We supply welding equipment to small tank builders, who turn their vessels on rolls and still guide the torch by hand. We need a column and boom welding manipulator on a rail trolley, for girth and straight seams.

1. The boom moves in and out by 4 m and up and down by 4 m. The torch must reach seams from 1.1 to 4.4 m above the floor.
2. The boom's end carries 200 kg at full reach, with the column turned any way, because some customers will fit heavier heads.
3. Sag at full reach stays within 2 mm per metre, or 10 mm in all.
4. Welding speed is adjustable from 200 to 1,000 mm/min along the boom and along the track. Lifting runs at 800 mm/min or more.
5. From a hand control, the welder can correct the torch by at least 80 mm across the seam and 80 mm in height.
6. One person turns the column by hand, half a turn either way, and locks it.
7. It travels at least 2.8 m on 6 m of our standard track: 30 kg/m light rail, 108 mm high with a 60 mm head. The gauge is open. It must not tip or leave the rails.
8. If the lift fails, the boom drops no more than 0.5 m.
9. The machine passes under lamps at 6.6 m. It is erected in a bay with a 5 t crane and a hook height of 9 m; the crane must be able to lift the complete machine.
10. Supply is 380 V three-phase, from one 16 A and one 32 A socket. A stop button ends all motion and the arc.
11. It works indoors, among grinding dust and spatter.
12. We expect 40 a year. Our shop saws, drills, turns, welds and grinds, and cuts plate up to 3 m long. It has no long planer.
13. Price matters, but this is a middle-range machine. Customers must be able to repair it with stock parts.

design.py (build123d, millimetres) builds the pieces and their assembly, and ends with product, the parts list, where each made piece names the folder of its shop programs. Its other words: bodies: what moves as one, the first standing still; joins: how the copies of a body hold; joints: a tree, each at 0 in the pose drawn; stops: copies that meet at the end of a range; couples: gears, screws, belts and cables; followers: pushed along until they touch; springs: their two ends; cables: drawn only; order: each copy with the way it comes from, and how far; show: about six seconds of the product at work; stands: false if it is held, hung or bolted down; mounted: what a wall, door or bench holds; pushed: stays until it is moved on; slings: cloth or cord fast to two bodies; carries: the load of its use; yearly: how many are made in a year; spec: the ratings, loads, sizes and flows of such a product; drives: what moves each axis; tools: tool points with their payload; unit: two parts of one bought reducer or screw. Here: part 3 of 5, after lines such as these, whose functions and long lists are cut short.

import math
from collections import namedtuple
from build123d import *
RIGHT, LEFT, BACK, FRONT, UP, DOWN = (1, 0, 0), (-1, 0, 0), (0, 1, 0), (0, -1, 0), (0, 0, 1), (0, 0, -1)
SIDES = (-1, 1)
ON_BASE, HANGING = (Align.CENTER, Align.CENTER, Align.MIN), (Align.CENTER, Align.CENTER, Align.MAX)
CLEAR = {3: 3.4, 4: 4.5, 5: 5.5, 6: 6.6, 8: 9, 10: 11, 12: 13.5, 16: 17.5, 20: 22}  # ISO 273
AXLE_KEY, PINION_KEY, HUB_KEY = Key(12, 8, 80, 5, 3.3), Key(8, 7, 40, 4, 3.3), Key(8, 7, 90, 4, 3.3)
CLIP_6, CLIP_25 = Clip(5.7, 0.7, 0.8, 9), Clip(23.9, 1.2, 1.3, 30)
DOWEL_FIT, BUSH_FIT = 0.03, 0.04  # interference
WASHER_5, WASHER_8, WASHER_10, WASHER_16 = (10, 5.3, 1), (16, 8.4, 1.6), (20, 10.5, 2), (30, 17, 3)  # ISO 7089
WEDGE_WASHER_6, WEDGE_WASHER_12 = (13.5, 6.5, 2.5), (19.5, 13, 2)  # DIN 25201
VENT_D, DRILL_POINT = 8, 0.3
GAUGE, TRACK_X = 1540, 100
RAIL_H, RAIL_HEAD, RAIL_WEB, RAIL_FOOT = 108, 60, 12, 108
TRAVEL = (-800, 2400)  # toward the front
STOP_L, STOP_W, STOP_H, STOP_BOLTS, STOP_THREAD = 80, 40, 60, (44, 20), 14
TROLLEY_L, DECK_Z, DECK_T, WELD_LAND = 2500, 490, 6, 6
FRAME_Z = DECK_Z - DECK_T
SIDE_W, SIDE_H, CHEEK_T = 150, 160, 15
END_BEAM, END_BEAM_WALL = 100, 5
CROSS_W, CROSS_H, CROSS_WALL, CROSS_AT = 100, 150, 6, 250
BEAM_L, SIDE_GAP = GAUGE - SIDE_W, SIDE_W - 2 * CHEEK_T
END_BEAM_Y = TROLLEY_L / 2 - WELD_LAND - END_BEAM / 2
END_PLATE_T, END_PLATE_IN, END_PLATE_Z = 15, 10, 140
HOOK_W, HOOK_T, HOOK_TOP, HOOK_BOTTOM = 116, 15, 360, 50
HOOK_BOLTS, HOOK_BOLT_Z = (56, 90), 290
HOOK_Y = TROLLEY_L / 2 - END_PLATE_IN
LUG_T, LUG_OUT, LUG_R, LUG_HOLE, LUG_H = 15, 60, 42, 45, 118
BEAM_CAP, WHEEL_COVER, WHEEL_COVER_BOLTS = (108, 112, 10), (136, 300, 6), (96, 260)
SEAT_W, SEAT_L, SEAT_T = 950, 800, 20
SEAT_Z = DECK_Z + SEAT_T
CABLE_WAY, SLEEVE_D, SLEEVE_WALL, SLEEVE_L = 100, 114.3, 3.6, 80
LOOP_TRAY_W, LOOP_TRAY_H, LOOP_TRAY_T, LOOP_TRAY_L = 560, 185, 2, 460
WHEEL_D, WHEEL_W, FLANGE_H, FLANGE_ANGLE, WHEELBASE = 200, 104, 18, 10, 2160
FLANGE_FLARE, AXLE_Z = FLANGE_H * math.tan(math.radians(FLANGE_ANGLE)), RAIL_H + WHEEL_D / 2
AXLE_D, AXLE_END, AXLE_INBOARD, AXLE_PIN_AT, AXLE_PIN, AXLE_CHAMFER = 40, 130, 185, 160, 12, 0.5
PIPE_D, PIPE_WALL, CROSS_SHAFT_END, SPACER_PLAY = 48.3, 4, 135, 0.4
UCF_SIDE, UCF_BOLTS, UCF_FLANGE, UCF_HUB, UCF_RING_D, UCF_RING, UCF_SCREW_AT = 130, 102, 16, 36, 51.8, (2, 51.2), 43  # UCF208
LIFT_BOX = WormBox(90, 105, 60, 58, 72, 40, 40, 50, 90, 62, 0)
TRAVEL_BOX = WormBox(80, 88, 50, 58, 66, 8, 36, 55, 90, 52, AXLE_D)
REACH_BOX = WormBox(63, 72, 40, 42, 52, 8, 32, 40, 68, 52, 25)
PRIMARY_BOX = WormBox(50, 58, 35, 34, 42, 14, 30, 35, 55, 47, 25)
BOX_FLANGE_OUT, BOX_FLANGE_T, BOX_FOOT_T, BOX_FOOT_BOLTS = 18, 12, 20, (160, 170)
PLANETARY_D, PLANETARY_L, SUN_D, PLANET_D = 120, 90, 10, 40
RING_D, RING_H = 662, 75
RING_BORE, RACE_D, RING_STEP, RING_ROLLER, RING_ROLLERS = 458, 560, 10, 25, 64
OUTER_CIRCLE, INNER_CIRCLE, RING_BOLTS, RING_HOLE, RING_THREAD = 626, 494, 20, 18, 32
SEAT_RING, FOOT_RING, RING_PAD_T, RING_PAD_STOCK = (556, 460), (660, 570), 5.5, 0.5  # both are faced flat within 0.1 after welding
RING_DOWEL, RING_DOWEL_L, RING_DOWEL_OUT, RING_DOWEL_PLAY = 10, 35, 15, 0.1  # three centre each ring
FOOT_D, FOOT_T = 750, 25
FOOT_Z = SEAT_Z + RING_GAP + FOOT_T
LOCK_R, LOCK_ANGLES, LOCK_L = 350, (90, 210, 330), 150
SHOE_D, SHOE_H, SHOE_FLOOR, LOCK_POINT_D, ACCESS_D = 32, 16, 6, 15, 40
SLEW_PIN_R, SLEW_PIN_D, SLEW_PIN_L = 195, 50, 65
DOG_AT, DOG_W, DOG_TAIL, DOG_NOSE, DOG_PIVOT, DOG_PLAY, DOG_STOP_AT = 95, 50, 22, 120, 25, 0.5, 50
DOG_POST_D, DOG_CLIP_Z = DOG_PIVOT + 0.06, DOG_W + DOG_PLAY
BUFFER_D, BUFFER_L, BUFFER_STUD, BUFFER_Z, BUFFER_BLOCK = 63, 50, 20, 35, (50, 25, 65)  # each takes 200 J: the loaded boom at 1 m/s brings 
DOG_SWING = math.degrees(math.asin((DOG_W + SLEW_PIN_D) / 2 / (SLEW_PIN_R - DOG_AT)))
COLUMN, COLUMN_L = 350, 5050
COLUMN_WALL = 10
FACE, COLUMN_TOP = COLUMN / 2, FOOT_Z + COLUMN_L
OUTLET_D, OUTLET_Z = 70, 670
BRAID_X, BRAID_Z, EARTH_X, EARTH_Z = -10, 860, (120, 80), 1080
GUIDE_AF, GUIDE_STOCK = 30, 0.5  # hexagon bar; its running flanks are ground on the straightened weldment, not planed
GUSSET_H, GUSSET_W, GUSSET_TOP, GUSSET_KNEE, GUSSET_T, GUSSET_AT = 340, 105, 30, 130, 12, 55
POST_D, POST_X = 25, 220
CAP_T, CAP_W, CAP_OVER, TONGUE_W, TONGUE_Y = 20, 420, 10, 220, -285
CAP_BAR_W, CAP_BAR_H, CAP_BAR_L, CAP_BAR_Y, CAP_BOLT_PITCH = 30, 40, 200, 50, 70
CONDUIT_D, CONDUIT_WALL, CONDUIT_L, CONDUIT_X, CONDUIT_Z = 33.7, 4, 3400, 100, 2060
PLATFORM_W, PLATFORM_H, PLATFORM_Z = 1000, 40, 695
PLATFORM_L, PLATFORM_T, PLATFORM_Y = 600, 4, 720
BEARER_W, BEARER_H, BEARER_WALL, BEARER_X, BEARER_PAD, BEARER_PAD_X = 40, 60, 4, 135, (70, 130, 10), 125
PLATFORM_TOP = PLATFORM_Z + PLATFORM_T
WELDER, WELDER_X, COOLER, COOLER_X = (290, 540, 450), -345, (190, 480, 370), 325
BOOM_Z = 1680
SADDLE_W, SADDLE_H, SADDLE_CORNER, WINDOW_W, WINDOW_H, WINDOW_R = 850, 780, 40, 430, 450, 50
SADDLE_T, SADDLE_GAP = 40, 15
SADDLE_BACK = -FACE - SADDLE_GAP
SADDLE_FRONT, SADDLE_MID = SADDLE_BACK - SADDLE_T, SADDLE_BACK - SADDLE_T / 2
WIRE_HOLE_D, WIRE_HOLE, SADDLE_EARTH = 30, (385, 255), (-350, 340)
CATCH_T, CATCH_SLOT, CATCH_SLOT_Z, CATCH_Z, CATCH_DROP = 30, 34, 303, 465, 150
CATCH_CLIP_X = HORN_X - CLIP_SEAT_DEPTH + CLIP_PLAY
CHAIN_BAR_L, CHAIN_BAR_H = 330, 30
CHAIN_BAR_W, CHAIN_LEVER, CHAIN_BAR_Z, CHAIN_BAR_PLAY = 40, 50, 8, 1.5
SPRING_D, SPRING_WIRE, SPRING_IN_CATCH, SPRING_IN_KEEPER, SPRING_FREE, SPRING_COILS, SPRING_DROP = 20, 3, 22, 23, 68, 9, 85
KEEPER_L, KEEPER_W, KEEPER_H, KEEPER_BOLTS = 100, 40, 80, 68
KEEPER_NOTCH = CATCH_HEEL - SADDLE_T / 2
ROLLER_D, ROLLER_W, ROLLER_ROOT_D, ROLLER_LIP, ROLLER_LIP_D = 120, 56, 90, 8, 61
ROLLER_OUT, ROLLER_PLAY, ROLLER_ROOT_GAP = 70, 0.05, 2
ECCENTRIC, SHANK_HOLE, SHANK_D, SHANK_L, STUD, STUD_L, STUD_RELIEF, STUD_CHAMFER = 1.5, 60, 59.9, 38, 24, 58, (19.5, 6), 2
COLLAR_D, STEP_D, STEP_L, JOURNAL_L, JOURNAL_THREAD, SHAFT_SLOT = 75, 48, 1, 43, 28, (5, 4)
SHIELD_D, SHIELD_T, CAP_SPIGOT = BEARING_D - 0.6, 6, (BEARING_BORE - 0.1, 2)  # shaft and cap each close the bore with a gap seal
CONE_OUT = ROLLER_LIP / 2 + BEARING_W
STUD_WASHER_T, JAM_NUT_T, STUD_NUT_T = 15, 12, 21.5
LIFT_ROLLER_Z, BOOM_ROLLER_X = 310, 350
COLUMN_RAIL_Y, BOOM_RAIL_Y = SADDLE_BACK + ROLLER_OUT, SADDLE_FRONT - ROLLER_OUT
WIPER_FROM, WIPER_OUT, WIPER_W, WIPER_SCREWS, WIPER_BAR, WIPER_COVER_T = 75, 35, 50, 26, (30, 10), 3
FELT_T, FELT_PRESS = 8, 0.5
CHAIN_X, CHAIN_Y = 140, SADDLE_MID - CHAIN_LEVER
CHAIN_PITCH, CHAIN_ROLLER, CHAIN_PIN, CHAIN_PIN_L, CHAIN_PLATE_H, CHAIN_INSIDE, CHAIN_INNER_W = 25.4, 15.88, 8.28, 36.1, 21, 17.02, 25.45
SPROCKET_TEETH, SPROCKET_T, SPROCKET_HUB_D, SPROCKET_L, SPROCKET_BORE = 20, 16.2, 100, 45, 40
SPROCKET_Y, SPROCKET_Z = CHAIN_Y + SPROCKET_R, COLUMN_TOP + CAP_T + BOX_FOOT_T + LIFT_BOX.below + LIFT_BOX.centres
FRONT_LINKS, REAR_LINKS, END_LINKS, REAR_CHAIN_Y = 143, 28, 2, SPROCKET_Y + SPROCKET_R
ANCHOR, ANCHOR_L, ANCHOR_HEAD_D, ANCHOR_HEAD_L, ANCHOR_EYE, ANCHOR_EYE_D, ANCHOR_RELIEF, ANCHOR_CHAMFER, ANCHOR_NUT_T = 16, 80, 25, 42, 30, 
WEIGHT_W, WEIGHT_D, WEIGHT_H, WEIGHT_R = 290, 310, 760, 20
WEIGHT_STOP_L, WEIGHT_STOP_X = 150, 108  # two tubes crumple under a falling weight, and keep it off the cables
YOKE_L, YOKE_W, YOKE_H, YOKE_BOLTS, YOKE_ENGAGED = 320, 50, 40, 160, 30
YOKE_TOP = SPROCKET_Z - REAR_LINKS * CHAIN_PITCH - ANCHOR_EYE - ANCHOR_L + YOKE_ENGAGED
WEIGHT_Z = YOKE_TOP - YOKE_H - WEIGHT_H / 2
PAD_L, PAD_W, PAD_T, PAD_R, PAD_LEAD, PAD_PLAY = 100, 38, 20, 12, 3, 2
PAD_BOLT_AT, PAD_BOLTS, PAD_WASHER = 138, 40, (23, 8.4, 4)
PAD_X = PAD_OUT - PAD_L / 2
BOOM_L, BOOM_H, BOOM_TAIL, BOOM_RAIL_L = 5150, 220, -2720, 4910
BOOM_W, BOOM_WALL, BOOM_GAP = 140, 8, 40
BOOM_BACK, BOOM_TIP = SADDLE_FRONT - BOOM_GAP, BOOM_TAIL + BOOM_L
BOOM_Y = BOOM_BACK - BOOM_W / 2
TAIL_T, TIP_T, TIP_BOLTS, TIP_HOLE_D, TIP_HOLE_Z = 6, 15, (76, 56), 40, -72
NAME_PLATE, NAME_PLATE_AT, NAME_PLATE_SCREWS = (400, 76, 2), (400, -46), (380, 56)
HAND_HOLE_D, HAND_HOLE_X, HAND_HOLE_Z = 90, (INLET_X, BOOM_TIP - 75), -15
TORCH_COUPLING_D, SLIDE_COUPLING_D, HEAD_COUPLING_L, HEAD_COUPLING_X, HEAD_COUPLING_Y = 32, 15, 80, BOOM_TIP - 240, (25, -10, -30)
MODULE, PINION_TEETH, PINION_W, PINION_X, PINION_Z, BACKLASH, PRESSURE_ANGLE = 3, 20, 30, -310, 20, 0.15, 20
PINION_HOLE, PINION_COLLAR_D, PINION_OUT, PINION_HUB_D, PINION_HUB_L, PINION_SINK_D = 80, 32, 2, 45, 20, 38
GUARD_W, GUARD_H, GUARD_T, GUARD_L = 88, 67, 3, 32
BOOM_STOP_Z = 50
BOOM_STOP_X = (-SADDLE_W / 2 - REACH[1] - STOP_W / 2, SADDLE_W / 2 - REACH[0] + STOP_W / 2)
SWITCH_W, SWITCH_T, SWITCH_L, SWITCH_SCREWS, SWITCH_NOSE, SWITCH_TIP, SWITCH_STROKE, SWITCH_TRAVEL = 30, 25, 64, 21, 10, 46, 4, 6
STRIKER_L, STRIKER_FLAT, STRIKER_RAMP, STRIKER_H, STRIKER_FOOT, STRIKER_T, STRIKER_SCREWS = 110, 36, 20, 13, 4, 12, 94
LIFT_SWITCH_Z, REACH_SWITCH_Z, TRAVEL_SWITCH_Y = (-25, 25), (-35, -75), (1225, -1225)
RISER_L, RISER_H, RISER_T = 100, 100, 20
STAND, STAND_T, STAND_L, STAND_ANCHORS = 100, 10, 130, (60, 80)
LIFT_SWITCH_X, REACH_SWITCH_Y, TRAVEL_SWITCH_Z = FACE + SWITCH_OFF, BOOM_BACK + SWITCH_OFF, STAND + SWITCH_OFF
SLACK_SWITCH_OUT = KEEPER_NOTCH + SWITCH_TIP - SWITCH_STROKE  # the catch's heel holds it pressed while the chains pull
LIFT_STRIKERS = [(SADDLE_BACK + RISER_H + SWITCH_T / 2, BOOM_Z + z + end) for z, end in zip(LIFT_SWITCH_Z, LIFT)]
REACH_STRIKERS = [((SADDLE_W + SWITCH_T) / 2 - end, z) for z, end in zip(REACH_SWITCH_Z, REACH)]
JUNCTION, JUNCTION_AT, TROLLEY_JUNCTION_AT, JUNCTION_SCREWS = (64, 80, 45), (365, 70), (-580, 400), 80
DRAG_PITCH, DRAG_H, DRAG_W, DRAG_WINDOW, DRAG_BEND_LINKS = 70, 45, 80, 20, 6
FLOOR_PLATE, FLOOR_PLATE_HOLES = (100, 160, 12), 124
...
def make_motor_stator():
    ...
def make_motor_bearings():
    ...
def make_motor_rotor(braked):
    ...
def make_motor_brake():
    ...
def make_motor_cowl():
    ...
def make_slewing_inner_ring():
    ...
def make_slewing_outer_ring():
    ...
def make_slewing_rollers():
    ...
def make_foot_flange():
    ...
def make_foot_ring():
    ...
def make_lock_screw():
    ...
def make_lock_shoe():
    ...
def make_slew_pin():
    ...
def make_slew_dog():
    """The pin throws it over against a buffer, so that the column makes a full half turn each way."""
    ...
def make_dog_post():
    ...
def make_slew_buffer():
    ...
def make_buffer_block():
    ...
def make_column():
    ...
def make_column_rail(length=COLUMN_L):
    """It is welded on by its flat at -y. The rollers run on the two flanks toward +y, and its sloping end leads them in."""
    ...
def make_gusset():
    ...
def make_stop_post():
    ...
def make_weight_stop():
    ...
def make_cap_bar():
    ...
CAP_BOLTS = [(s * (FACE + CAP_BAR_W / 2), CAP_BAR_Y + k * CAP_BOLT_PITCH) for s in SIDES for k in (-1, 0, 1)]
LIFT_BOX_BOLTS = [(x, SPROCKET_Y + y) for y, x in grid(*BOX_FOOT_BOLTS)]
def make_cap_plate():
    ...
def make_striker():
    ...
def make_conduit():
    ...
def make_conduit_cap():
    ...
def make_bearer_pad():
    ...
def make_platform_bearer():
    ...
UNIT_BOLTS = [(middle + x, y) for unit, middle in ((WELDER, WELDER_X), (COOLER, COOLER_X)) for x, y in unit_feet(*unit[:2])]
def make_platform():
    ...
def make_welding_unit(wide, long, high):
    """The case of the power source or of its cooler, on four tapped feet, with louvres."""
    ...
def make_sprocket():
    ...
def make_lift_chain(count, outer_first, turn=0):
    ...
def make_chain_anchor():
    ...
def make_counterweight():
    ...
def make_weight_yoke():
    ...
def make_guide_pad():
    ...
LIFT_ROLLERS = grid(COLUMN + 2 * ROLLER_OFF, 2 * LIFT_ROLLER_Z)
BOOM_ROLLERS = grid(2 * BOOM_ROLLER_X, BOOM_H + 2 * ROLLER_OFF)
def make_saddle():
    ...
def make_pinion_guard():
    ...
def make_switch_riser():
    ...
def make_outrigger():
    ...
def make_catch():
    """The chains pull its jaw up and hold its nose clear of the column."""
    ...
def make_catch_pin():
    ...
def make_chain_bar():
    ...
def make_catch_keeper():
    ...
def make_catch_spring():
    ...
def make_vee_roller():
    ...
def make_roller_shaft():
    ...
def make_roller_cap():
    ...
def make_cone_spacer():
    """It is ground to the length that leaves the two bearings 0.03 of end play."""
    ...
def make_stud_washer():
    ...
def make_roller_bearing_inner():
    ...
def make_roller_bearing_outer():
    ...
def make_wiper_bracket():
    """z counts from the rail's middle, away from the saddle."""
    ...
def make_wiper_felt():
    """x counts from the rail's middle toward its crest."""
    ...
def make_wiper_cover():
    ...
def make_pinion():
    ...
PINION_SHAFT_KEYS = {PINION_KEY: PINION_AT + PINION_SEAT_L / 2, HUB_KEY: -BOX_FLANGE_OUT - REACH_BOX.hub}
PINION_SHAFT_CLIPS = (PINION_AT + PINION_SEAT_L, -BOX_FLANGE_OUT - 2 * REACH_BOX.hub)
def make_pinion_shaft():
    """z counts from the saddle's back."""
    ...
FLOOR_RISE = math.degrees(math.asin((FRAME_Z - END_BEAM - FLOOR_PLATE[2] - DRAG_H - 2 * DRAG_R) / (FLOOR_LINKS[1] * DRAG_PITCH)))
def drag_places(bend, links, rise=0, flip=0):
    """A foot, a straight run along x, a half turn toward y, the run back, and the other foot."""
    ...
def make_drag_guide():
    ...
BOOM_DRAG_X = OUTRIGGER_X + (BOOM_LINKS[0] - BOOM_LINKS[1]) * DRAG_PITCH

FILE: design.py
def make_name_plate():
    with BuildPart() as plate:
        with BuildSketch():
            RectangleRounded(*NAME_PLATE[:2], 3)
        extrude(amount=NAME_PLATE[2])
        with GridLocations(*NAME_PLATE_SCREWS, 2, 2):
            Hole(CLEAR[4] / 2)
    return plate.part


# Torch head. A slide lies on z = 0 and runs along x, with its motor at +x.

def make_arm_flange():
    with BuildPart() as flange:
        with BuildSketch():
            RectangleRounded(*ARM_FLANGE, 10)
        extrude(amount=ARM_PLATE_T)
        with Locations((0, 0), *grid(*TIP_BOLTS)):  # the middle hole vents the arm
            Hole(CLEAR[12] / 2)
    return flange.part


def make_torch_arm():
    return make_hollow_section(ARM, ARM, ARM_WALL, ARM_L)


def make_arm_pad():
    with BuildPart() as pad:
        with BuildSketch():
            RectangleRounded(*ARM_PAD, 6)
        extrude(amount=ARM_PLATE_T)
        with GridLocations(*SLIDE_SCREWS, 2, 2):
            Hole(5 / 2)
    return pad.part


def make_slide_frame():
    with BuildPart() as frame:
        Box(SLIDE_L, SLIDE_W, SLIDE_H, align=ON_BASE)
        with Locations((0, 0, SLIDE_BACK)):
            Box(SLIDE_L - 2 * SLIDE_END, SLIDE_W, SLIDE_H, align=ON_BASE, mode=Mode.SUBTRACT)
            with GridLocations(*SLIDE_SCREWS, 2, 2):
                CounterBoreHole(CLEAR[5] / 2, SLIDE_SINK[0] / 2, SLIDE_SINK[1])
        with Locations(at(SLIDE_L / 2, 0, SLIDE_AXIS, RIGHT)):
            with GridLocations(ROD_AT, 0, 3, 1):  # two rods, and the screw's end bush between them
                Hole(ROD_D / 2)
            drilled(LEAD_HOLE, SLIDE_END)
            with GridLocations(SLIDE_MOTOR_SCREWS, SLIDE_MOTOR_SCREWS, 2, 2):
                blind_tapped(3, 8)
        with Locations(((SLIDE_END - SLIDE_L) / 2, 0, SLIDE_H)), GridLocations(0, 2 * ROD_AT, 1, 2):
            drilled(5, SLIDE_H - SLIDE_AXIS)
    return frame.part


def make_slide_carriage():
    pilot = LEAD_NUT[0] - 0.5
    with BuildPart() as carriage:
        with Locations((0, 0, CARRIAGE_TOP)):
            Box(CARRIAGE_L, SLIDE_W, CARRIAGE_TOP - SLIDE_BACK - CARRIAGE_GAP, align=HANGING)
            with GridLocations(*SLIDE_SCREWS[::-1], 2, 2):
                blind_tapped(5, 12)
        with Locations(at(-CARRIAGE_L / 2, 0, SLIDE_AXIS, LEFT)):
            CounterBoreHole(LEAD_HOLE / 2, LEAD_NUT[0] / 2, LEAD_NUT[1])
            with Locations((0, 0, -LEAD_NUT[1])):
                Cone(0, pilot / 2, DRILL_POINT * pilot, align=HANGING, mode=Mode.SUBTRACT)
            with GridLocations(2 * ROD_AT, 0, 2, 1):
                Hole(BUSH_D / 2)
        with Locations(((LEAD_NUT[1] - CARRIAGE_L) / 2, 0, CARRIAGE_TOP)):
            drilled(6, CARRIAGE_TOP - SLIDE_AXIS)
    return carriage.part


def make_slide_motor():
    side, thick = SLIDE_MOTOR_FLANGE
    with BuildPart() as motor:
        round_from(SLIDE_MOTOR_D, 0, SLIDE_MOTOR_L / 2)  # planetary gearhead
        round_from(SLIDE_MOTOR_D - 2, 0, SLIDE_MOTOR_L)
        fillet(motor.edges().sort_by(Axis.Z)[-1], 2)
        Box(side, side, thick, align=ON_BASE)
        with GridLocations(SLIDE_MOTOR_SCREWS, SLIDE_MOTOR_SCREWS, 2, 2):
            Hole(CLEAR[3] / 2)
        round_from(LEAD_D + 0.1, 0, 20.1, Mode.SUBTRACT)
        round_from(20.1, 9.9, 20.1, Mode.SUBTRACT)
    return motor.part


def make_lead_screw():
    with BuildPart() as screw:
        round_from(LEAD_END_D, 2 - SLIDE_L, 0)
        round_from(LEAD_D, SLIDE_END + LEAD_END_ROOM - SLIDE_L, 10)
        round_from(20, 10, 20)  # thrust collar in the gearhead
    return screw.part


def make_torch_holder():
    with BuildPart() as holder:
        with BuildSketch() as outline:
            Rectangle(HOLDER_FOOT, SLIDE_W, align=(Align.MIN, Align.CENTER))
            Rectangle(HOLDER_OUT + SWIVEL_W / 2, HOLDER_W, align=(Align.MIN, Align.CENTER))
            fillet([v for v in outline.vertices() if abs(v.X - HOLDER_FOOT) < 0.1 and abs(v.Y) < SLIDE_W / 2 - 1], HOLDER_FILLET)
        extrude(amount=HOLDER_H / 2, both=True)
        with Locations(at(HOLDER_FOOT, 0, 0, RIGHT)), GridLocations(*SLIDE_SCREWS, 2, 2):
            drilled(CLEAR[5], HOLDER_FOOT)
        with Locations(at(HOLDER_OUT, 0, 0, BACK)):
            Hole(CLEAR[10] / 2)
            with Locations((SWIVEL_PIN_R, 0)):
                Hole((SWIVEL_PIN - DOWEL_FIT) / 2)
    return holder.part


SWIVEL_ARC = [end - s * math.degrees((SWIVEL_GROOVE[0] - SWIVEL_PIN) / 2 / SWIVEL_PIN_R) for s, end in zip(SIDES, SWIVEL_ENDS)]


def make_swivel_block():
    """Its bolt draws it against the holder, whose pin runs in the groove."""
    wide, deep = SWIVEL_GROOVE
    with BuildPart() as block:
        Box(SWIVEL_W, SWIVEL_W, SWIVEL_L, align=HANGING)
        with BuildSketch():
            with BuildLine(mode=Mode.PRIVATE):
                arc = CenterArc((0, 0), SWIVEL_PIN_R, SWIVEL_ARC[0], SWIVEL_ARC[1] - SWIVEL_ARC[0])
            SlotArc(arc, wide)
        extrude(amount=deep, dir=DOWN, mode=Mode.SUBTRACT)
        blind_tapped(10, SWIVEL_THREAD)
        with Locations(at(0, 0, -SWIVEL_BORE_AT, BACK)):
            Hole(TORCH_D / 2)
        with Locations(at(0, 0, -SWIVEL_L, DOWN)):
            drilled(6, SWIVEL_L - SWIVEL_BORE_AT)
    return block.part


def make_torch():
    with BuildPart() as torch:
        round_from(TORCH_D - 0.1, -TORCH_UP, TORCH_UP)  # insulated barrel
        round_from(TORCH_D + 8, SWIVEL_W / 2, TORCH_UP)
    return torch.part


def make_torch_neck():
    with BuildPart() as neck:
        round_from(TORCH_D - 1, -TORCH_UP - 20, -TORCH_UP)
        round_from(16, 70 - TORCH_DOWN, -TORCH_UP)
        round_from(22, 26 - TORCH_DOWN, 70 - TORCH_DOWN)  # gas cup
        with Locations((0, 0, 6 - TORCH_DOWN)):
            Cone(8, 11, 20, align=ON_BASE)
            round_from(13, 0, 30, Mode.SUBTRACT)
            round_from(4, -6, 30)  # tungsten electrode
    return neck.part


# Control cabinet

GLAND_X = [(k - (GLANDS - 1) / 2) * GLAND_PITCH for k in range(GLANDS)]


def make_cabinet_carrier():
    with BuildPart() as carrier:
        add(make_hollow_section(BOOM_H, BOOM_W, BOOM_WALL, CARRIER_L))
        with Locations(at(0, BOOM_W / 2, CARRIER_L / 2, BACK)), GridLocations(CABINET_BOLTS[0], 0, 2, 1):
            drilled(8, BOOM_WALL)
    return carrier.part


def make_cabinet():
    with BuildPart() as cabinet:
        folded_pan(CABINET_W, CABINET_H, CABINET_D, CABINET_T)
        with GridLocations(*CABINET_BOLTS, 2, 2):
            Hole(CLEAR[8] / 2)
        with Locations(*[at(x, -CABINET_H / 2, GLAND_OUT, FRONT) for x in GLAND_X]):
            drilled(GLAND_D + 0.5, CABINET_T)
    return cabinet.part


def make_cabinet_door():
    with BuildPart() as door:
        folded_pan(CABINET_W, CABINET_H, DOOR_D, CABINET_T)
        with Locations((0, -BUTTON_UP)), GridLocations(BUTTON_PITCH, 0, 3, 1):
            Hole(BUTTON_HOLE / 2)
        with Locations((CABINET_W / 2 - LOCK_IN, 0)):
            Hole(LOCK_HOLE / 2)
    return door.part


def make_door_gasket():
    """It is pushed onto the cabinet's rim, which lies at z = 0; the door's rim sinks a third into it."""
    wide, high = CABINET_W - CABINET_T, CABINET_H - CABINET_T
    with BuildPart() as gasket:
        for band, tall, mode in ((GASKET_W, GASKET_GRIP + GASKET_H, Mode.ADD), (GASKET_SLOT, GASKET_GRIP, Mode.SUBTRACT)):
            with BuildSketch(Plane.XY.offset(-GASKET_GRIP)):
                Rectangle(wide + band, high + band)
                Rectangle(wide - band, high - band, mode=Mode.SUBTRACT)
            extrude(amount=tall, mode=mode)
    return gasket.part


def make_mounting_panel():
    with BuildPart() as panel:
        with BuildSketch():
            RectangleRounded(PANEL_W, PANEL_H, 5)
        extrude(amount=PANEL_T)
        with GridLocations(*CABINET_BOLTS, 2, 2):
            Hole(CLEAR[8] / 2)
        with GridLocations(DIN_SCREWS, DIN_PITCH, 2, 3):
            Hole(4 / 2)
        with Locations(TRANSFORMER_AT), GridLocations(*TRANSFORMER_SCREWS, 2, 2):
            Hole(4 / 2)
    return panel.part


def make_lock_tab():
    with BuildPart() as tab:
        Box(*LOCK_TAB, align=ON_BASE)
    return tab.part


def make_hinge_half(with_pin):
    """A weld-on hinge along z; its cranked leaf stands on the plane x = -HINGE_OUT."""
    s = -1 if with_pin else 1
    with BuildPart() as half:
        round_from(HINGE_D, s * 0.05, s * HINGE_L / 2)
        with BuildSketch(Plane.XY.offset(s)):
            Polygon(*[(x, s * y) for x, y in ((-HINGE_OUT, 9), (-5, 9), (-3, 4), (3, 4), (-6, 18), (-HINGE_OUT, 18))][::s], align=None)
        extrude(amount=HINGE_L / 2 - 1, dir=(0, 0, s))
        if with_pin:
            round_from(6, -1, HINGE_L / 2 + 3)
            groove(CLIP_6.groove_d, HINGE_CLIP_Z, HINGE_CLIP_Z + CLIP_6.groove_w)
        else:
            Hole(6.1 / 2)
    return half.part


def make_lock_body():
    with BuildPart() as body:
        round_from(28, 0, 4)
        round_from(22, -18, 0)
        Hole(6.05)
    return body.part


def make_lock_cam():
    with BuildPart() as cam:
        round_from(12, -LOCK_DEPTH, 4.1)
        round_from(18, 4.1, 8)
        round_from(16, -LOCK_DEPTH, -18.1)
        with Locations((0, 0, 8)):
            Box(6, 34, 14, align=ON_BASE)  # wing
        with Locations(at(0, 0, -LOCK_DEPTH - 2.5, DOWN)):
            Box(8, 8, 2.5, align=HANGING)
            drilled(6, 14)
    return cam.part


def make_lock_tongue():
    with BuildPart() as tongue:
        with BuildSketch(Plane.YZ.offset(-8)):
            Polygon((-10, -3), (10, -3), (10, -2), (5, 0), (-5, 0), (-10, -2), align=None)  # the ramps draw the door onto its gasket
        extrude(amount=43, dir=RIGHT)
        Box(8, 8, 3, align=HANGING, mode=Mode.SUBTRACT)
    return tongue.part


def make_door_device(head_d, head_h, wing=False):
    """A 22 mm operator with its contact block."""
    with BuildPart() as device:
        round_from(head_d, 8, head_h)
        fillet(device.edges().sort_by(Axis.Z)[-1], 3)
        round_from(30, 0, 8)
        round_from(22, -14, 0)
        round_from(20, -50, -14)
        if wing:
            with Locations((0, 0, head_h)):
                Box(10, head_d - 8, 16, align=ON_BASE)
    return device.part


def make_gland():
    with BuildPart() as gland:
        round_from(24, 6, 26)
        fillet(gland.edges().sort_by(Axis.Z)[-1], 3)
        add(make_nut(GLAND_D - 4, 6, 25))
        round_from(GLAND_D, -9, 6)
        Hole(6.6)
    return gland.part


def make_cable_clamp():
    with BuildPart() as clamp:
        Box(28, 28, 3, align=ON_BASE)
        Box(8, 10, CLAMP_OUT, align=ON_BASE)
        with Locations(at(0, 0, CLAMP_OUT, BACK)):
            Cylinder(15.5, 10)
            Cylinder(13.5, 10, mode=Mode.SUBTRACT)
    return clamp.part


def make_din_rail():
    with BuildPart() as rail:
        with BuildSketch(Plane.YZ):
            Polygon((0, 0), (13.5, 0), (13.5, DIN_H - 1), (DIN_W / 2, DIN_H - 1), (DIN_W / 2, DIN_H), (12.5, DIN_H), (12.5, 1), (0, 1), align=None)
            mirror(about=Plane.YZ)
        extrude(amount=DIN_L / 2, both=True)
        with GridLocations(DIN_SCREWS, 0, 2, 1):
            Hole(CLEAR[4] / 2)
    return rail.part


def make_module(module):
    """A device that snaps onto the rail, whose top is z = 0; a row of terminals lies on each shoulder."""
    shoulder = module.deep - 14
    with BuildPart() as device:
        with BuildSketch(Plane.YZ):
            Polygon((0, 0), (DIN_W / 2, 0), (DIN_W / 2, -1), (DIN_W / 2 - 0.5, -1), (DIN_W / 2, -4), (module.high / 2, -4), (module.high / 2, shoulder),
                    (module.high / 2 - 14, shoulder), (module.high / 2 - 16, module.deep), (0, module.deep), align=None)
            mirror(about=Plane.YZ)
        extrude(amount=module.wide / 2, both=True)
        with Locations((0, 0, shoulder)), GridLocations(14, module.high - 14, module.wide // 14, 2):
            drilled(6, 5)
    return device.part


def make_transformer():
    wide, long, high = TRANSFORMER
    with BuildPart() as transformer:
        Box(wide, long, 2, align=ON_BASE)
        with GridLocations(*TRANSFORMER_SCREWS, 2, 2):
            Hole(CLEAR[4] / 2)
        Box(wide, long / 2, high - 18, align=ON_BASE)  # core
        with Locations((0, 0, 8)):
            Box(wide / 2, long, high - 8, align=ON_BASE)  # windings, terminals and fuse
    return transformer.part


def make_pendant():
    wide, long, thick = PENDANT
    with BuildPart() as pendant:
        Box(wide, long, thick, align=ON_BASE)
        fillet(pendant.edges().filter_by(Axis.Z), 14)
        round_from(MAGNET_D, 0, MAGNET_T, Mode.SUBTRACT)
        with Locations((0, 0, thick)):
            with GridLocations(30, 30, 2, 6):  # two buttons for each driven axis, and two for the arc
                round_from(22, 0, 5)
            with Locations((0, long / 2 - 32)):  # emergency stop
                round_from(24, 0, 12)
                round_from(40, 12, 24)
            with Locations((0, 32 - long / 2)):  # speed knob
                round_from(24, 0, 16)
    return pendant.part


# Places

def spot(place, x=0, y=0, z=0):
    return list((place * Pos(x, y, z)).position)


def way(place, direction=UP):
    return [round(b - a, 6) for a, b in zip(spot(place), spot(place, *direction))]


def spread(place, points, z=0):
    return [place * Pos(x, y, z) for x, y in points]


def facing(place, distance):
    """Two places that look away from a place along its z axis."""
    return [place * at(0, 0, s * distance, (0, 0, s)) for s in SIDES]


def input_of(place, box, turn=0):
    return place * worm_axis(box) * Pos(0, 0, box.half + box.neck) * Rot(0, 0, turn)


RAIL_X = [TRACK_X + s * GAUGE / 2 for s in SIDES]
TROLLEY_LEFT = RAIL_X[0] - SIDE_W / 2
rails = [at(x, RAIL_Y, 0) for x in RAIL_X]
stop_blocks = [at(x, y, RAIL_H, UP, BACK) for y in RAIL_STOP_Y for x in RAIL_X] + [at(x, BOOM_BACK, BOOM_Z + BOOM_STOP_Z, BACK, UP) for x in BOOM_STOP_X]
cheeks = [at(x + side, 0, AXLE_Z, RIGHT) for x in RAIL_X for side in (-SIDE_W / 2, SIDE_GAP / 2)]
hooks = [at(x, s * HOOK_Y, HOOK_BOLT_Z, (0, s, 0), (-s, 0, 0)) for s in SIDES for x in RAIL_X]
lugs = [at(TRACK_X + s * (GAUGE + SIDE_W) / 2, (1 + s) * LUG_T / 2 - HOOK_Y, FRAME_Z, (0, -s, 0), (s, 0, 0)) for s in SIDES]
lugs += [at(x - LUG_T / 2, HOOK_Y, FRAME_Z, RIGHT) for x in RAIL_X]  # the rear pair points backward
wheels = [at(x, end * WHEELBASE / 2, AXLE_Z, (s, 0, 0), UP) for end in SIDES for s, x in zip(SIDES, RAIL_X)]
wheel_bearings = [place for wheel in wheels for place in facing(wheel, SIDE_W / 2)]
bearing_screws = [unit * screw * Pos(0, 0, 8) for unit in wheel_bearings for screw in UCF_SCREWS]
wheel_cover = at(RAIL_X[0], -WHEELBASE / 2, DECK_Z)
travel_box = at(RAIL_X[0] - TRAVEL_BOX_AT, -WHEELBASE / 2, AXLE_Z, LEFT)
planetary = input_of(travel_box, TRAVEL_BOX, 90)
travel_motor = planetary * Pos(0, 0, PLANETARY_L)
seat = at(0, 0, SEAT_Z)
slewing_ring = seat * Pos(0, 0, RING_PAD_T)
foot = at(0, 0, FOOT_Z - FOOT_T, DOWN)
dog = seat * Pos(0, DOG_AT)

buffers = [dog * Rot(0, 0, s * DOG_SWING) * at(-s * (DOG_W / 2 + BUFFER_L), DOG_STOP_AT, BUFFER_Z, (s, 0, 0), UP) for s in SIDES]
ring_washers = spread(slewing_ring, circle_of(INNER_CIRCLE, RING_BOLTS), RING_H - RING_STEP) + spread(at(0, 0, FOOT_Z), circle_of(OUTER_CIRCLE, RING_BOLTS))
platform = at(0, PLATFORM_Y, PLATFORM_Z)
lock_screws = [seat * Rot(0, 0, angle) * Pos(LOCK_R, 0) * Rot(0, 0, -angle) for angle in LOCK_ANGLES]
gussets = [Rot(0, 0, angle) * at(FACE, s * GUSSET_AT, FOOT_Z, FRONT) for angle in (0, 90, 180) for s in SIDES]
lift_box = at(0, SPROCKET_Y, SPROCKET_Z, RIGHT)
lift_primary = at(*spot(input_of(lift_box, LIFT_BOX), z=PRIMARY_BOX.hub), FRONT, LEFT)
lift_motor = input_of(lift_primary, PRIMARY_BOX, 180)
sprockets = facing(lift_box, CHAIN_X)
guide_pads = [end * Rot(0, 0, angle) * Pos(s * PAD_X, PAD_BOLT_AT) for end in facing(at(0, 0, WEIGHT_Z), WEIGHT_H / 2) for angle in (0, 180) for s in SIDES]
pad_washers = [place for pad in guide_pads for place in spread(pad, pair(PAD_BOLTS), PAD_T)]
yoke = at(0, REAR_CHAIN_Y, YOKE_TOP)
anchors = [at(s * CHAIN_X, y, SPROCKET_Z - links * CHAIN_PITCH - ANCHOR_EYE) for y, links in ((CHAIN_Y, FRONT_LINKS), (REAR_CHAIN_Y, REAR_LINKS)) for s in SIDES]
saddle = at(0, SADDLE_BACK, BOOM_Z, FRONT)
catch = at(0, SADDLE_MID, BOOM_Z + CATCH_Z, RIGHT)
chain_bar = at(0, CHAIN_Y, BOOM_Z + CATCH_Z + CHAIN_BAR_Z)
keeper = at(0, SADDLE_FRONT, BOOM_Z + CATCH_Z - SPRING_DROP, BACK)
catch_spring = keeper * Pos(0, 0, -KEEPER_NOTCH - SPRING_IN_KEEPER)
roller_shafts = [at(x, SADDLE_BACK, BOOM_Z + z, BACK, UP) for x, z in LIFT_ROLLERS] + [at(x, SADDLE_FRONT, BOOM_Z + z, FRONT) for x, z in BOOM_ROLLERS]
rollers = [shaft * Pos(0, 0, ROLLER_OUT) for shaft in roller_shafts]
stud_washers = [shaft * at(ECCENTRIC, 0, -SADDLE_T, DOWN) for shaft in roller_shafts]
wipers = [at(a * (COLUMN + GUIDE_AF) / 2, COLUMN_RAIL_Y, BOOM_Z + b * (LIFT_ROLLER_Z + WIPER_FROM), (0, 0, b), (a, 0, 0)) for a in SIDES for b in SIDES]
wipers += [at(a * (BOOM_ROLLER_X + WIPER_FROM), BOOM_RAIL_Y, BOOM_Z + b * (BOOM_H + GUIDE_AF) / 2, (a, 0, 0), (0, 0, b)) for a in SIDES for b in SIDES]
wiper_brackets = [at(*spot(wiper, WIPER_OUT, 0, -WIPER_BAR[1] / 2), way(roller), way(wiper, RIGHT)) for wiper, roller in zip(wipers, rollers)]
pinion_shaft = at(PINION_X, SADDLE_BACK, BOOM_Z + PINION_Z, FRONT, DOWN)
pinion_keys = [pinion_shaft * Pos(REACH_BOX.bore / 2 - key.in_shaft, 0, z) for key, z in PINION_SHAFT_KEYS.items()]
reach_box = pinion_shaft * Pos(0, 0, PINION_SHAFT_KEYS[HUB_KEY])
reach_primary = at(*spot(input_of(reach_box, REACH_BOX), z=PRIMARY_BOX.hub), DOWN, BACK)
reach_motor = input_of(reach_primary, PRIMARY_BOX, 180)
switches = [at(LIFT_SWITCH_X, SADDLE_BACK + RISER_H, BOOM_Z + z, BACK, LEFT) for z in LIFT_SWITCH_Z] + [at(SADDLE_W / 2, REACH_SWITCH_Y, BOOM_Z + z, RIGHT, FRONT) for z in REACH_SWITCH_Z]
switches += [at(TROLLEY_LEFT, y, TRAVEL_SWITCH_Z, LEFT, DOWN) for y in TRAVEL_SWITCH_Y] + [keeper * at(0, KEEPER_W / 2, -SLACK_SWITCH_OUT, BACK, UP)]
plungers = [switch * Pos(0, 0, SWITCH_T / 2) * Rot(turn, 0, 0) for switch, turn in zip(switches, (0, 0, 90, 90, 0, 0))]  # each roller runs along its striker
plungers += [switches[-1] * Pos(-SWITCH_STROKE, 0, SWITCH_T / 2) * Rot(90, 0, 0)]
striker_stands = [at(TROLLEY_LEFT + (STAND_T - SWITCH_T) / 2, y - end, 0, BACK, LEFT) for y, end in zip(TRAVEL_SWITCH_Y, TRAVEL)]
strikers = [at(FACE, y, z, BACK, UP) for y, z in LIFT_STRIKERS] + [at(x, BOOM_BACK, BOOM_Z + z) for x, z in REACH_STRIKERS]
strikers += [stand * at(STAND_T / 2, STAND, 0, LEFT, UP) for stand in striker_stands]
junction_boxes = [saddle * at(*JUNCTION_AT, 0, DOWN), at(TROLLEY_LEFT, *TROLLEY_JUNCTION_AT, LEFT)]
boom = at(BOOM_TAIL, BOOM_Y, BOOM_Z, RIGHT)
name_plate = at(NAME_PLATE_AT[0], BOOM_BACK - BOOM_W, BOOM_Z + NAME_PLATE_AT[1], FRONT)
arm_flange = boom * Pos(0, 0, BOOM_L + TIP_T)
head_couplings = [at(HEAD_COUPLING_X, BOOM_Y + y, BOOM_Z - BOOM_H / 2 + BOOM_WALL + d / 2, RIGHT) for y, d in zip(HEAD_COUPLING_Y, (TORCH_COUPLING_D, SLIDE_COUPLING_D, SLIDE_COUPLING_D))]
hand_holes = [at(x, BOOM_BACK, BOOM_Z + HAND_HOLE_Z, BACK) for x in HAND_HOLE_X]
cross_slide = arm_flange * Pos(0, 0, ARM_L + 2 * ARM_PLATE_T)
slides = [cross_slide, cross_slide * Pos(0, 0, CARRIAGE_TOP) * Rot(0, 0, 90)]
carriages = [slides[0], slides[1] * Pos(TORCH_SET, 0)]
slide_motors = [slide * at(SLIDE_L / 2, 0, SLIDE_AXIS, RIGHT) for slide in slides]
holder = at(*spot(carriages[1], z=CARRIAGE_TOP))
swivel = holder * at(HOLDER_OUT, -HOLDER_W / 2, 0, BACK)
swivel_block = swivel * Rot(0, 0, -TORCH_TILT)
torch = swivel_block * at(0, 0, -SWIVEL_BORE_AT, FRONT)
FLOOR_BEND_Y = -END_BEAM_Y - DRAG_FOOT_AT - FLOOR_LINKS[1] * DRAG_PITCH * math.cos(math.radians(FLOOR_RISE))
floor_drag = drag_places(at(TRACK_X, FLOOR_BEND_Y, FLOOR_PLATE[2] + DRAG_H / 2, LEFT, FRONT), FLOOR_LINKS, FLOOR_RISE)
column_drag = drag_places(at(DRAG_GUIDE_X - DRAG_H / 2, COLUMN_DRAG_Y, DRAG_GUIDE_Z - DRAG_FOOT_AT - COLUMN_LINKS[0] * DRAG_PITCH, BACK, DOWN), COLUMN_LINKS)
boom_drag = drag_places(at(BOOM_DRAG_X - DRAG_FOOT_AT - BOOM_LINKS[0] * DRAG_PITCH, TRAY_Y, BOOM_Z + (BOOM_H + DRAG_H) / 2 + TRAY_T, BACK, LEFT), BOOM_LINKS, flip=180)
drag_feet = [end * at(DRAG_FOOT_AT, DRAG_FOOT_T - DRAG_H / 2, 0, BACK) for drag in (floor_drag, column_drag, boom_drag) for end in (drag.start, drag.end)]
lead_ends = [at(TRACK_X + x, PLUG_Y, PLUG_D / 2, FRONT) for x in PLUG_X] + [at(TRACK_X + COUPLING_X, PLUG_Y, COUPLING_D / 2, FRONT)]
cabinet = at(CABINET_X, CABINET_Y, BOOM_Z, BACK, LEFT)
door = cabinet * Pos(0, 0, CABINET_D + DOOR_GAP + DOOR_D)
door_lock = door * Pos(CABINET_W / 2 - LOCK_IN, 0, SEAL_T)
door_devices = [door * Pos(k * BUTTON_PITCH, BUTTON_UP, SEAL_T) for k in (-1, 0, 1)]
hinges = [cabinet * at(-CABINET_W / 2 - HINGE_OUT, s * HINGE_AT, CABINET_D + DOOR_GAP / 2, BACK, LEFT) for s in SIDES]
glands = [cabinet * at(x, -CABINET_H / 2 - SEAL_T, GLAND_OUT, FRONT) for x in GLAND_X]
din_rails = [cabinet * Pos(0, row * DIN_PITCH, PANEL_TOP) for row in (-1, 0, 1)]
transformer = cabinet * Pos(*TRANSFORMER_AT, PANEL_TOP)
earth_screws = [at(BRAID_X, -CROSS_AT, FRAME_Z - CROSS_H, DOWN, BACK), at(BRAID_X, FACE, BRAID_Z, BACK, DOWN), *[at(x, FACE, EARTH_Z, BACK, UP) for x in EARTH_X],
                saddle * at(*SADDLE_EARTH, 0, DOWN, BACK)]
earth_studs = [cabinet * at(CABINET_T - CABINET_W / 2, -230, 110, RIGHT, DOWN), door * at(-180, 20, -CABINET_T, DOWN, FRONT)]
earth_lugs = earth_screws + [stud * Pos(0, 0, STUD_FLANGE_T) for stud in earth_studs]
pendant = cabinet * at(CABINET_W / 2, 60, CABINET_D / 2, RIGHT, DOWN)


def on_rail(module):
    return [din_rails[module.row + 1] * Pos(x, 0, DIN_H) for x in module.places]


def placed(piece, places):
    return [place * piece for place in places]


if __name__ == "__main__":
    assembly = Compound(children=[
        *placed(make_floor_rail(), rails),  # Floor rail
        *placed(make_stop_block(), stop_blocks),  # Stop block
        *placed(make_cap_screw(8, 70), [p for block in stop_blocks for p in spread(block, grid(*STOP_BOLTS), STOP_H)]),  # Stop bolt
        *placed(make_striker_stand(), striker_stands),  # Striker stand
        cheeks[0] * make_drive_cheek(),  # Drive cheek-1
        *placed(make_side_cheek(), cheeks[1:]),  # Side cheek
        *placed(make_beam_end_plate(), [hook * Pos(0, 0, -END_PLATE_T) for hook in hooks]),  # Beam end plate
        *placed(make_beam_cap(), [at(x, -HOOK_Y, (HOOK_TOP + FRAME_Z) / 2, FRONT) for x in RAIL_X]),  # Beam cap
        *placed(make_end_beam(), [at(TRACK_X - BEAM_L / 2, s * END_BEAM_Y, FRAME_Z - END_BEAM / 2, RIGHT) for s in SIDES]),  # End beam
        *placed(make_cross_beam(), [at(TRACK_X - BEAM_L / 2, s * CROSS_AT, FRAME_Z - CROSS_H / 2, RIGHT) for s in SIDES]),  # Cross beam
        *placed(make_tie_beam(), [at(s * CROSS_AT, CROSS_AT - CROSS_W / 2, FRAME_Z - CROSS_H / 2, FRONT) for s in SIDES]),  # Tie beam
        at(TRACK_X, 0, FRAME_Z) * make_deck(),  # Deck-1
        at(0, 0, DECK_Z) * make_seat_plate(),  # Seat plate-1
        seat * make_seat_ring(),  # Seat ring-1
        seat * make_cable_sleeve(),  # Cable sleeve-1
        at(0, 0, FRAME_Z - CROSS_H - LOOP_TRAY_H) * make_loop_tray(),  # Loop tray-1
        wheel_cover * make_wheel_cover(),  # Wheel cover-1
        *placed(make_bolt(8, 16), spread(wheel_cover, grid(*WHEEL_COVER_BOLTS), WHEEL_COVER[2])),  # Cover bolt
        seat * make_grommet(CABLE_WAY, SEAT_T + DECK_T),  # Deck grommet-1
        *placed(make_lifting_lug(), lugs),  # Lifting lug
        *placed(make_rail_hook(), hooks),  # Rail hook
        *placed(make_bolt(12, 30), [p for hook in hooks for p in spread(hook, grid(*HOOK_BOLTS), HOOK_T)]),  # Hook bolt
        *placed(make_wheel(), wheels[::2]),  # Wheel
        *placed(make_wide_wheel(), wheels[1::2]),  # Wide wheel
        wheels[0] * make_drive_axle(),  # Drive axle-1
        wheels[1] * make_driven_axle(),  # Driven axle-1
        *placed(make_idle_axle(), wheels[2:]),  # Idle axle
        *placed(make_key(AXLE_KEY), [p * Pos(AXLE_D / 2 - AXLE_KEY.in_shaft, 0) for p in (*wheels, wheels[0] * Pos(0, 0, TRAVEL_BOX_AT))]),  # Axle key
        *placed(make_wheel_spacer(), [p for wheel in wheels for p in facing(wheel, WHEEL_W / 2)]),  # Wheel spacer
        *placed(make_wheel_bearing_housing(), wheel_bearings),  # Wheel bearing housing
        *placed(make_wheel_bearing_ring(), wheel_bearings),  # Wheel bearing inner ring
        *placed(make_set_screw(8, 8), bearing_screws),  # Bearing set screw
        *placed(make_bolt(14, 30), [p for unit in wheel_bearings for p in spread(unit, grid(UCF_BOLTS, UCF_BOLTS), UCF_FLANGE)]),  # Bearing bolt
        facing(wheels[0], CROSS_SHAFT_END)[0] * make_cross_shaft(),  # Cross shaft-1
        *placed(make_ring(AXLE_PIN, 7, 50), [wheel * at(-25, 0, -AXLE_PIN_AT, RIGHT) for wheel in wheels[:2]]),  # Spring pin
        *placed(make_drive_spacer(), spread(travel_box, flange_holes(TRAVEL_BOX), SIDE_W / 2 - TRAVEL_BOX_AT)),  # Drive spacer
        *placed(make_bolt(10, 65), spread(travel_box, flange_holes(TRAVEL_BOX), BOX_FLANGE_T - BOX_FLANGE_OUT - TRAVEL_BOX.hub)),  # Travel drive bolt
        travel_box * make_flanged_worm_housing(TRAVEL_BOX, -1),  # Travel gearbox-1
        travel_box * make_worm_bearings(TRAVEL_BOX),  # Travel gearbox bearings-1
        wheels[0] * Pos(0, 0, TRAVEL_BOX_AT) * make_worm_wheel(TRAVEL_BOX, AXLE_KEY),  # Travel worm wheel-1
        travel_box * make_worm(TRAVEL_BOX, 27),  # Travel worm-1
        planetary * make_planetary_housing(),  # Travel planetary housing-1
        planetary * make_planet_carrier(),  # Travel planet carrier-1
        planetary * make_sun_pinion(),  # Travel sun pinion-1
        travel_motor * make_motor_frame(),  # Travel motor frame-1
        travel_motor * make_motor_stator(),  # Travel motor stator-1
        travel_motor * make_motor_bearings(),  # Travel motor bearings-1
        travel_motor * make_motor_rotor(True),  # Travel motor rotor-1
        travel_motor * make_motor_brake(),  # Travel motor brake-1
        travel_motor * make_motor_cowl(),  # Travel motor cowl-1
        slewing_ring * make_slewing_inner_ring(),  # Slewing inner ring-1
        slewing_ring * make_slewing_rollers(),  # Slewing rollers-1
        slewing_ring * make_slewing_outer_ring(),  # Slewing outer ring-1
        *placed(make_dowel(RING_DOWEL, RING_DOWEL_L), [p * Pos(0, 0, RING_DOWEL_OUT - RING_DOWEL_L) for p in spread(seat, SEAT_DOWELS) + spread(foot, FOOT_DOWELS)]),  # Ring dowel
        *placed(make_ring(*WASHER_16), ring_washers),  # Ring washer
        *placed(make_bolt(16, 90), [washer * Pos(0, 0, WASHER_16[2]) for washer in ring_washers[:RING_BOLTS]]),  # Ring screw
        dog * make_slew_dog(),  # Slew dog-1
        dog * make_dog_post(),  # Dog post-1
        *placed(make_circlip(CLIP_25), [dog * Pos(0, 0, DOG_CLIP_Z), *facing(catch, CATCH_CLIP_X)]),  # Pin circlip
        *placed(make_buffer_block(), buffers),  # Buffer block
        *placed(make_slew_buffer(), buffers),  # Slew buffer
        at(0, 0, FOOT_Z - FOOT_T) * make_foot_flange(),  # Foot flange-1
        foot * make_foot_ring(),  # Foot ring-1
        foot * make_grommet(CABLE_WAY, FOOT_T),  # Foot grommet-1
        at(-INNER_CIRCLE / 2, 0, FOOT_Z) * make_ribbed_plug(ACCESS_D + 6, ACCESS_D),  # Blind grommet-1
        *placed(make_bolt(16, 60), [washer * Pos(0, 0, WASHER_16[2]) for washer in ring_washers[RING_BOLTS:]]),  # Foot bolt
        *placed(make_lock_screw(), lock_screws),  # Lock screw
        *placed(make_lock_shoe(), lock_screws),  # Lock shoe
        at(0, -SLEW_PIN_R, FOOT_Z - FOOT_T, DOWN) * make_slew_pin(),  # Slew pin-1
        at(0, 0, FOOT_Z) * make_column(),  # Column-1
        *placed(make_column_rail(), [at(s * (FACE + GUIDE_AF / 2), COLUMN_RAIL_Y, FOOT_Z, UP, (0, -s, 0)) for s in SIDES]),  # Column rail
        *placed(make_gusset(), gussets),  # Gusset
        *placed(make_stop_post(), [at(s * POST_X, SADDLE_MID, FOOT_Z) for s in SIDES]),  # Stop post
        *placed(make_weight_stop(), [at(s * WEIGHT_STOP_X, 0, FOOT_Z) for s in SIDES]),  # Weight stop
        *placed(make_cap_bar(), [at(s * (FACE + CAP_BAR_W / 2), CAP_BAR_Y, COLUMN_TOP, UP, BACK) for s in SIDES]),  # Cap bar
        *placed(make_striker(), strikers),  # Striker
        *placed(make_cap_screw(4, 12), [p for striker in strikers for p in spread(striker * at(0, STRIKER_FOOT, 0, BACK), pair(STRIKER_SCREWS))]),  # Striker screw
        at(CONDUIT_X, FACE + CONDUIT_D / 2, CONDUIT_Z) * make_conduit(),  # Conduit-1
        *placed(make_conduit_cap(), facing(at(CONDUIT_X, FACE + CONDUIT_D / 2, CONDUIT_Z + CONDUIT_L / 2), CONDUIT_L / 2)),  # Conduit cap
        at(DRAG_GUIDE_X, COLUMN_DRAG_Y, DRAG_GUIDE_Z, RIGHT) * make_drag_guide(),  # Drag guide-1
        *placed(make_bearer_pad(), [at(s * BEARER_PAD_X, FACE, FOOT_Z + WELD_LAND, BACK) for s in SIDES]),  # Bearer pad
        *placed(make_platform_bearer(), [at(s * BEARER_X, FACE + BEARER_PAD[2], PLATFORM_Z - BEARER_H / 2, BACK) for s in SIDES]),  # Platform bearer
        platform * make_platform(),  # Platform-1
        at(WELDER_X, PLATFORM_Y, PLATFORM_TOP) * make_welding_unit(*WELDER),  # Power source-1
        at(COOLER_X, PLATFORM_Y, PLATFORM_TOP) * make_welding_unit(*COOLER),  # Torch cooler-1
        *placed(make_bolt(8, 16), [platform * at(x, y, 0, DOWN) for x, y in UNIT_BOLTS]),  # Unit bolt
        at(0, FACE, OUTLET_Z, BACK) * make_grommet(OUTLET_D, COLUMN_WALL),  # Column grommet-1
        at(0, 0, COLUMN_TOP) * make_cap_plate(),  # Cap plate-1
        *placed(make_bolt(12, 40), spread(at(0, 0, COLUMN_TOP), CAP_BOLTS, CAP_T) + spread(at(0, 0, COLUMN_TOP), LIFT_BOX_BOLTS, CAP_T + BOX_FOOT_T)),  # Cap bolt
        lift_box * make_footed_worm_housing(LIFT_BOX),  # Lift gearbox-1
        lift_box * make_worm_bearings(LIFT_BOX),  # Lift gearbox bearings-1
        lift_box * make_worm_wheel(LIFT_BOX, AXLE_KEY),  # Lift worm wheel-1
        lift_box * make_worm(LIFT_BOX, 2 * PRIMARY_BOX.hub),  # Lift worm-1
        lift_primary * make_worm_housing(PRIMARY_BOX),  # Lift primary box-1
        lift_primary * make_worm_bearings(PRIMARY_BOX),  # Lift primary bearings-1
        lift_primary * make_worm_wheel(PRIMARY_BOX, PINION_KEY),  # Lift primary wheel-1
        lift_primary * make_worm(PRIMARY_BOX),  # Lift primary worm-1
        lift_motor * make_motor_frame(),  # Lift motor frame-1
        lift_motor * make_motor_stator(),  # Lift motor stator-1
        lift_motor * make_motor_bearings(),  # Lift motor bearings-1
        lift_motor * make_motor_rotor(True),  # Lift motor rotor-1
        lift_motor * make_motor_brake(),  # Lift motor brake-1
        lift_motor * make_motor_cowl(),  # Lift motor cowl-1
        *placed(make_sprocket(), sprockets),  # Sprocket
        *placed(make_ring(50, 13, 5), [p * Pos(0, 0, SPROCKET_T / 2) for p in sprockets]),  # End washer
        *placed(make_ring(*WEDGE_WASHER_12), [p * Pos(0, 0, SPROCKET_T / 2 + 5) for p in sprockets]),  # Sprocket lock washer
        *placed(make_bolt(12, 25), [p * Pos(0, 0, SPROCKET_T / 2 + 5 + WEDGE_WASHER_12[2]) for p in sprockets]),  # Sprocket bolt
        *placed(make_lift_chain(END_LINKS, True), [anchor * at(0, 0, ANCHOR_EYE, LEFT, UP) for anchor in anchors]),  # Lift chain end
        *placed(make_lift_chain(SPROCKET_TEETH // 2, False, 360 / SPROCKET_TEETH), [at(s * CHAIN_X, CHAIN_Y, SPROCKET_Z, LEFT, UP) for s in SIDES]),  # Lift chain wrap
        *placed(make_chain_anchor(), anchors),  # Chain anchor
        *placed(make_nut(ANCHOR, ANCHOR_NUT_T), [p for face in (*facing(chain_bar, CHAIN_BAR_H / 2), yoke) for p in spread(face, pair(2 * CHAIN_X))]),  # Anchor nut
        at(0, 0, WEIGHT_Z) * make_counterweight(),  # Counterweight-1
        yoke * make_weight_yoke(),  # Weight yoke-1
        *placed(make_bolt(20, 70), spread(yoke, pair(YOKE_BOLTS))),  # Yoke bolt
        *placed(make_guide_pad(), guide_pads),  # Guide pad
        *placed(make_ring(*PAD_WASHER), pad_washers),  # Pad washer
        *placed(make_bolt(8, 35), [washer * Pos(0, 0, PAD_WASHER[2]) for washer in pad_washers]),  # Pad bolt
        saddle * make_saddle(),  # Saddle-1
        *placed(make_grommet(WIRE_HOLE_D, SADDLE_T), spread(saddle * Pos(0, WIRE_HOLE[1]), pair(2 * WIRE_HOLE[0]), SADDLE_T)),  # Saddle grommet

        at(PINION_X, SADDLE_FRONT - GUARD_L / 2, BOOM_Z + PINION_Z - GUARD_W / 2, UP, BACK) * make_pinion_guard(),  # Pinion guard-1
        at(LIFT_SWITCH_X, SADDLE_BACK + RISER_H, BOOM_Z, BACK, UP) * make_switch_riser(),  # Switch riser-1
        at(OUTRIGGER_X, COLUMN_DRAG_Y + OUTRIGGER_OVER, OUTRIGGER_Z, FRONT) * make_outrigger(),  # Outrigger-1
        catch * make_catch(),  # Catch-1
        chain_bar * make_chain_bar(),  # Chain bar-1
        catch * make_catch_pin(),  # Catch pin-1
        catch_spring * make_catch_spring(),  # Catch spring-1
        keeper * make_catch_keeper(),  # Catch keeper-1
        *placed(make_bolt(10, 100), spread(keeper * at(0, 0, -KEEPER_H, DOWN), pair(KEEPER_BOLTS))),  # Keeper bolt
        *placed(make_roller_shaft(), roller_shafts),  # Roller shaft
        *placed(make_vee_roller(), rollers),  # Vee roller
        *placed(make_roller_bearing_inner(), [p for roller in rollers for p in facing(roller, ROLLER_LIP / 2)]),  # Roller bearing inner ring
        *placed(make_roller_bearing_outer(), [p for roller in rollers for p in facing(roller, ROLLER_LIP / 2)]),  # Roller bearing outer ring
        *placed(make_cone_spacer(), [roller * Pos(0, 0, -ROLLER_LIP / 2) for roller in rollers]),  # Cone spacer
        *placed(make_roller_cap(), [roller * Pos(0, 0, CONE_OUT) for roller in rollers]),  # Roller cap
        *placed(make_bolt(16, 35), [roller * Pos(0, 0, CONE_OUT + STEP_L + SHIELD_T) for roller in rollers]),  # Roller bolt
        *placed(make_stud_washer(), stud_washers),  # Stud washer
        *placed(make_nut(STUD, STUD_NUT_T), [washer * Pos(0, 0, STUD_WASHER_T) for washer in stud_washers]),  # Stud nut
        *placed(make_nut(STUD, JAM_NUT_T), [washer * Pos(0, 0, STUD_WASHER_T + STUD_NUT_T) for washer in stud_washers]),  # Jam nut
        *placed(make_wiper_bracket(), wiper_brackets),  # Wiper bracket
        *placed(make_wiper_felt(), wipers),  # Wiper felt
        *placed(make_wiper_cover(), [wiper * Pos(WIPER_OUT, 0, FELT_T) for wiper in wipers]),  # Wiper cover
        *placed(make_cap_screw(6, 20), [wiper * Pos(WIPER_OUT, s * WIPER_SCREWS / 2, FELT_T + WIPER_COVER_T) for wiper in wipers for s in SIDES]),  # Wiper screw
        pinion_shaft * make_pinion_shaft(),  # Pinion shaft-1
        pinion_shaft * Pos(0, 0, SADDLE_T + PINION_OUT) * make_pinion(),  # Pinion-1
        pinion_keys[0] * make_key(PINION_KEY),  # Pinion key-1
        pinion_keys[1] * make_key(HUB_KEY),  # Hub key-1
        *placed(make_circlip(CLIP_25), [pinion_shaft * at(0, 0, z, up) for z, up in zip(PINION_SHAFT_CLIPS, (UP, DOWN))]),  # Pinion circlip
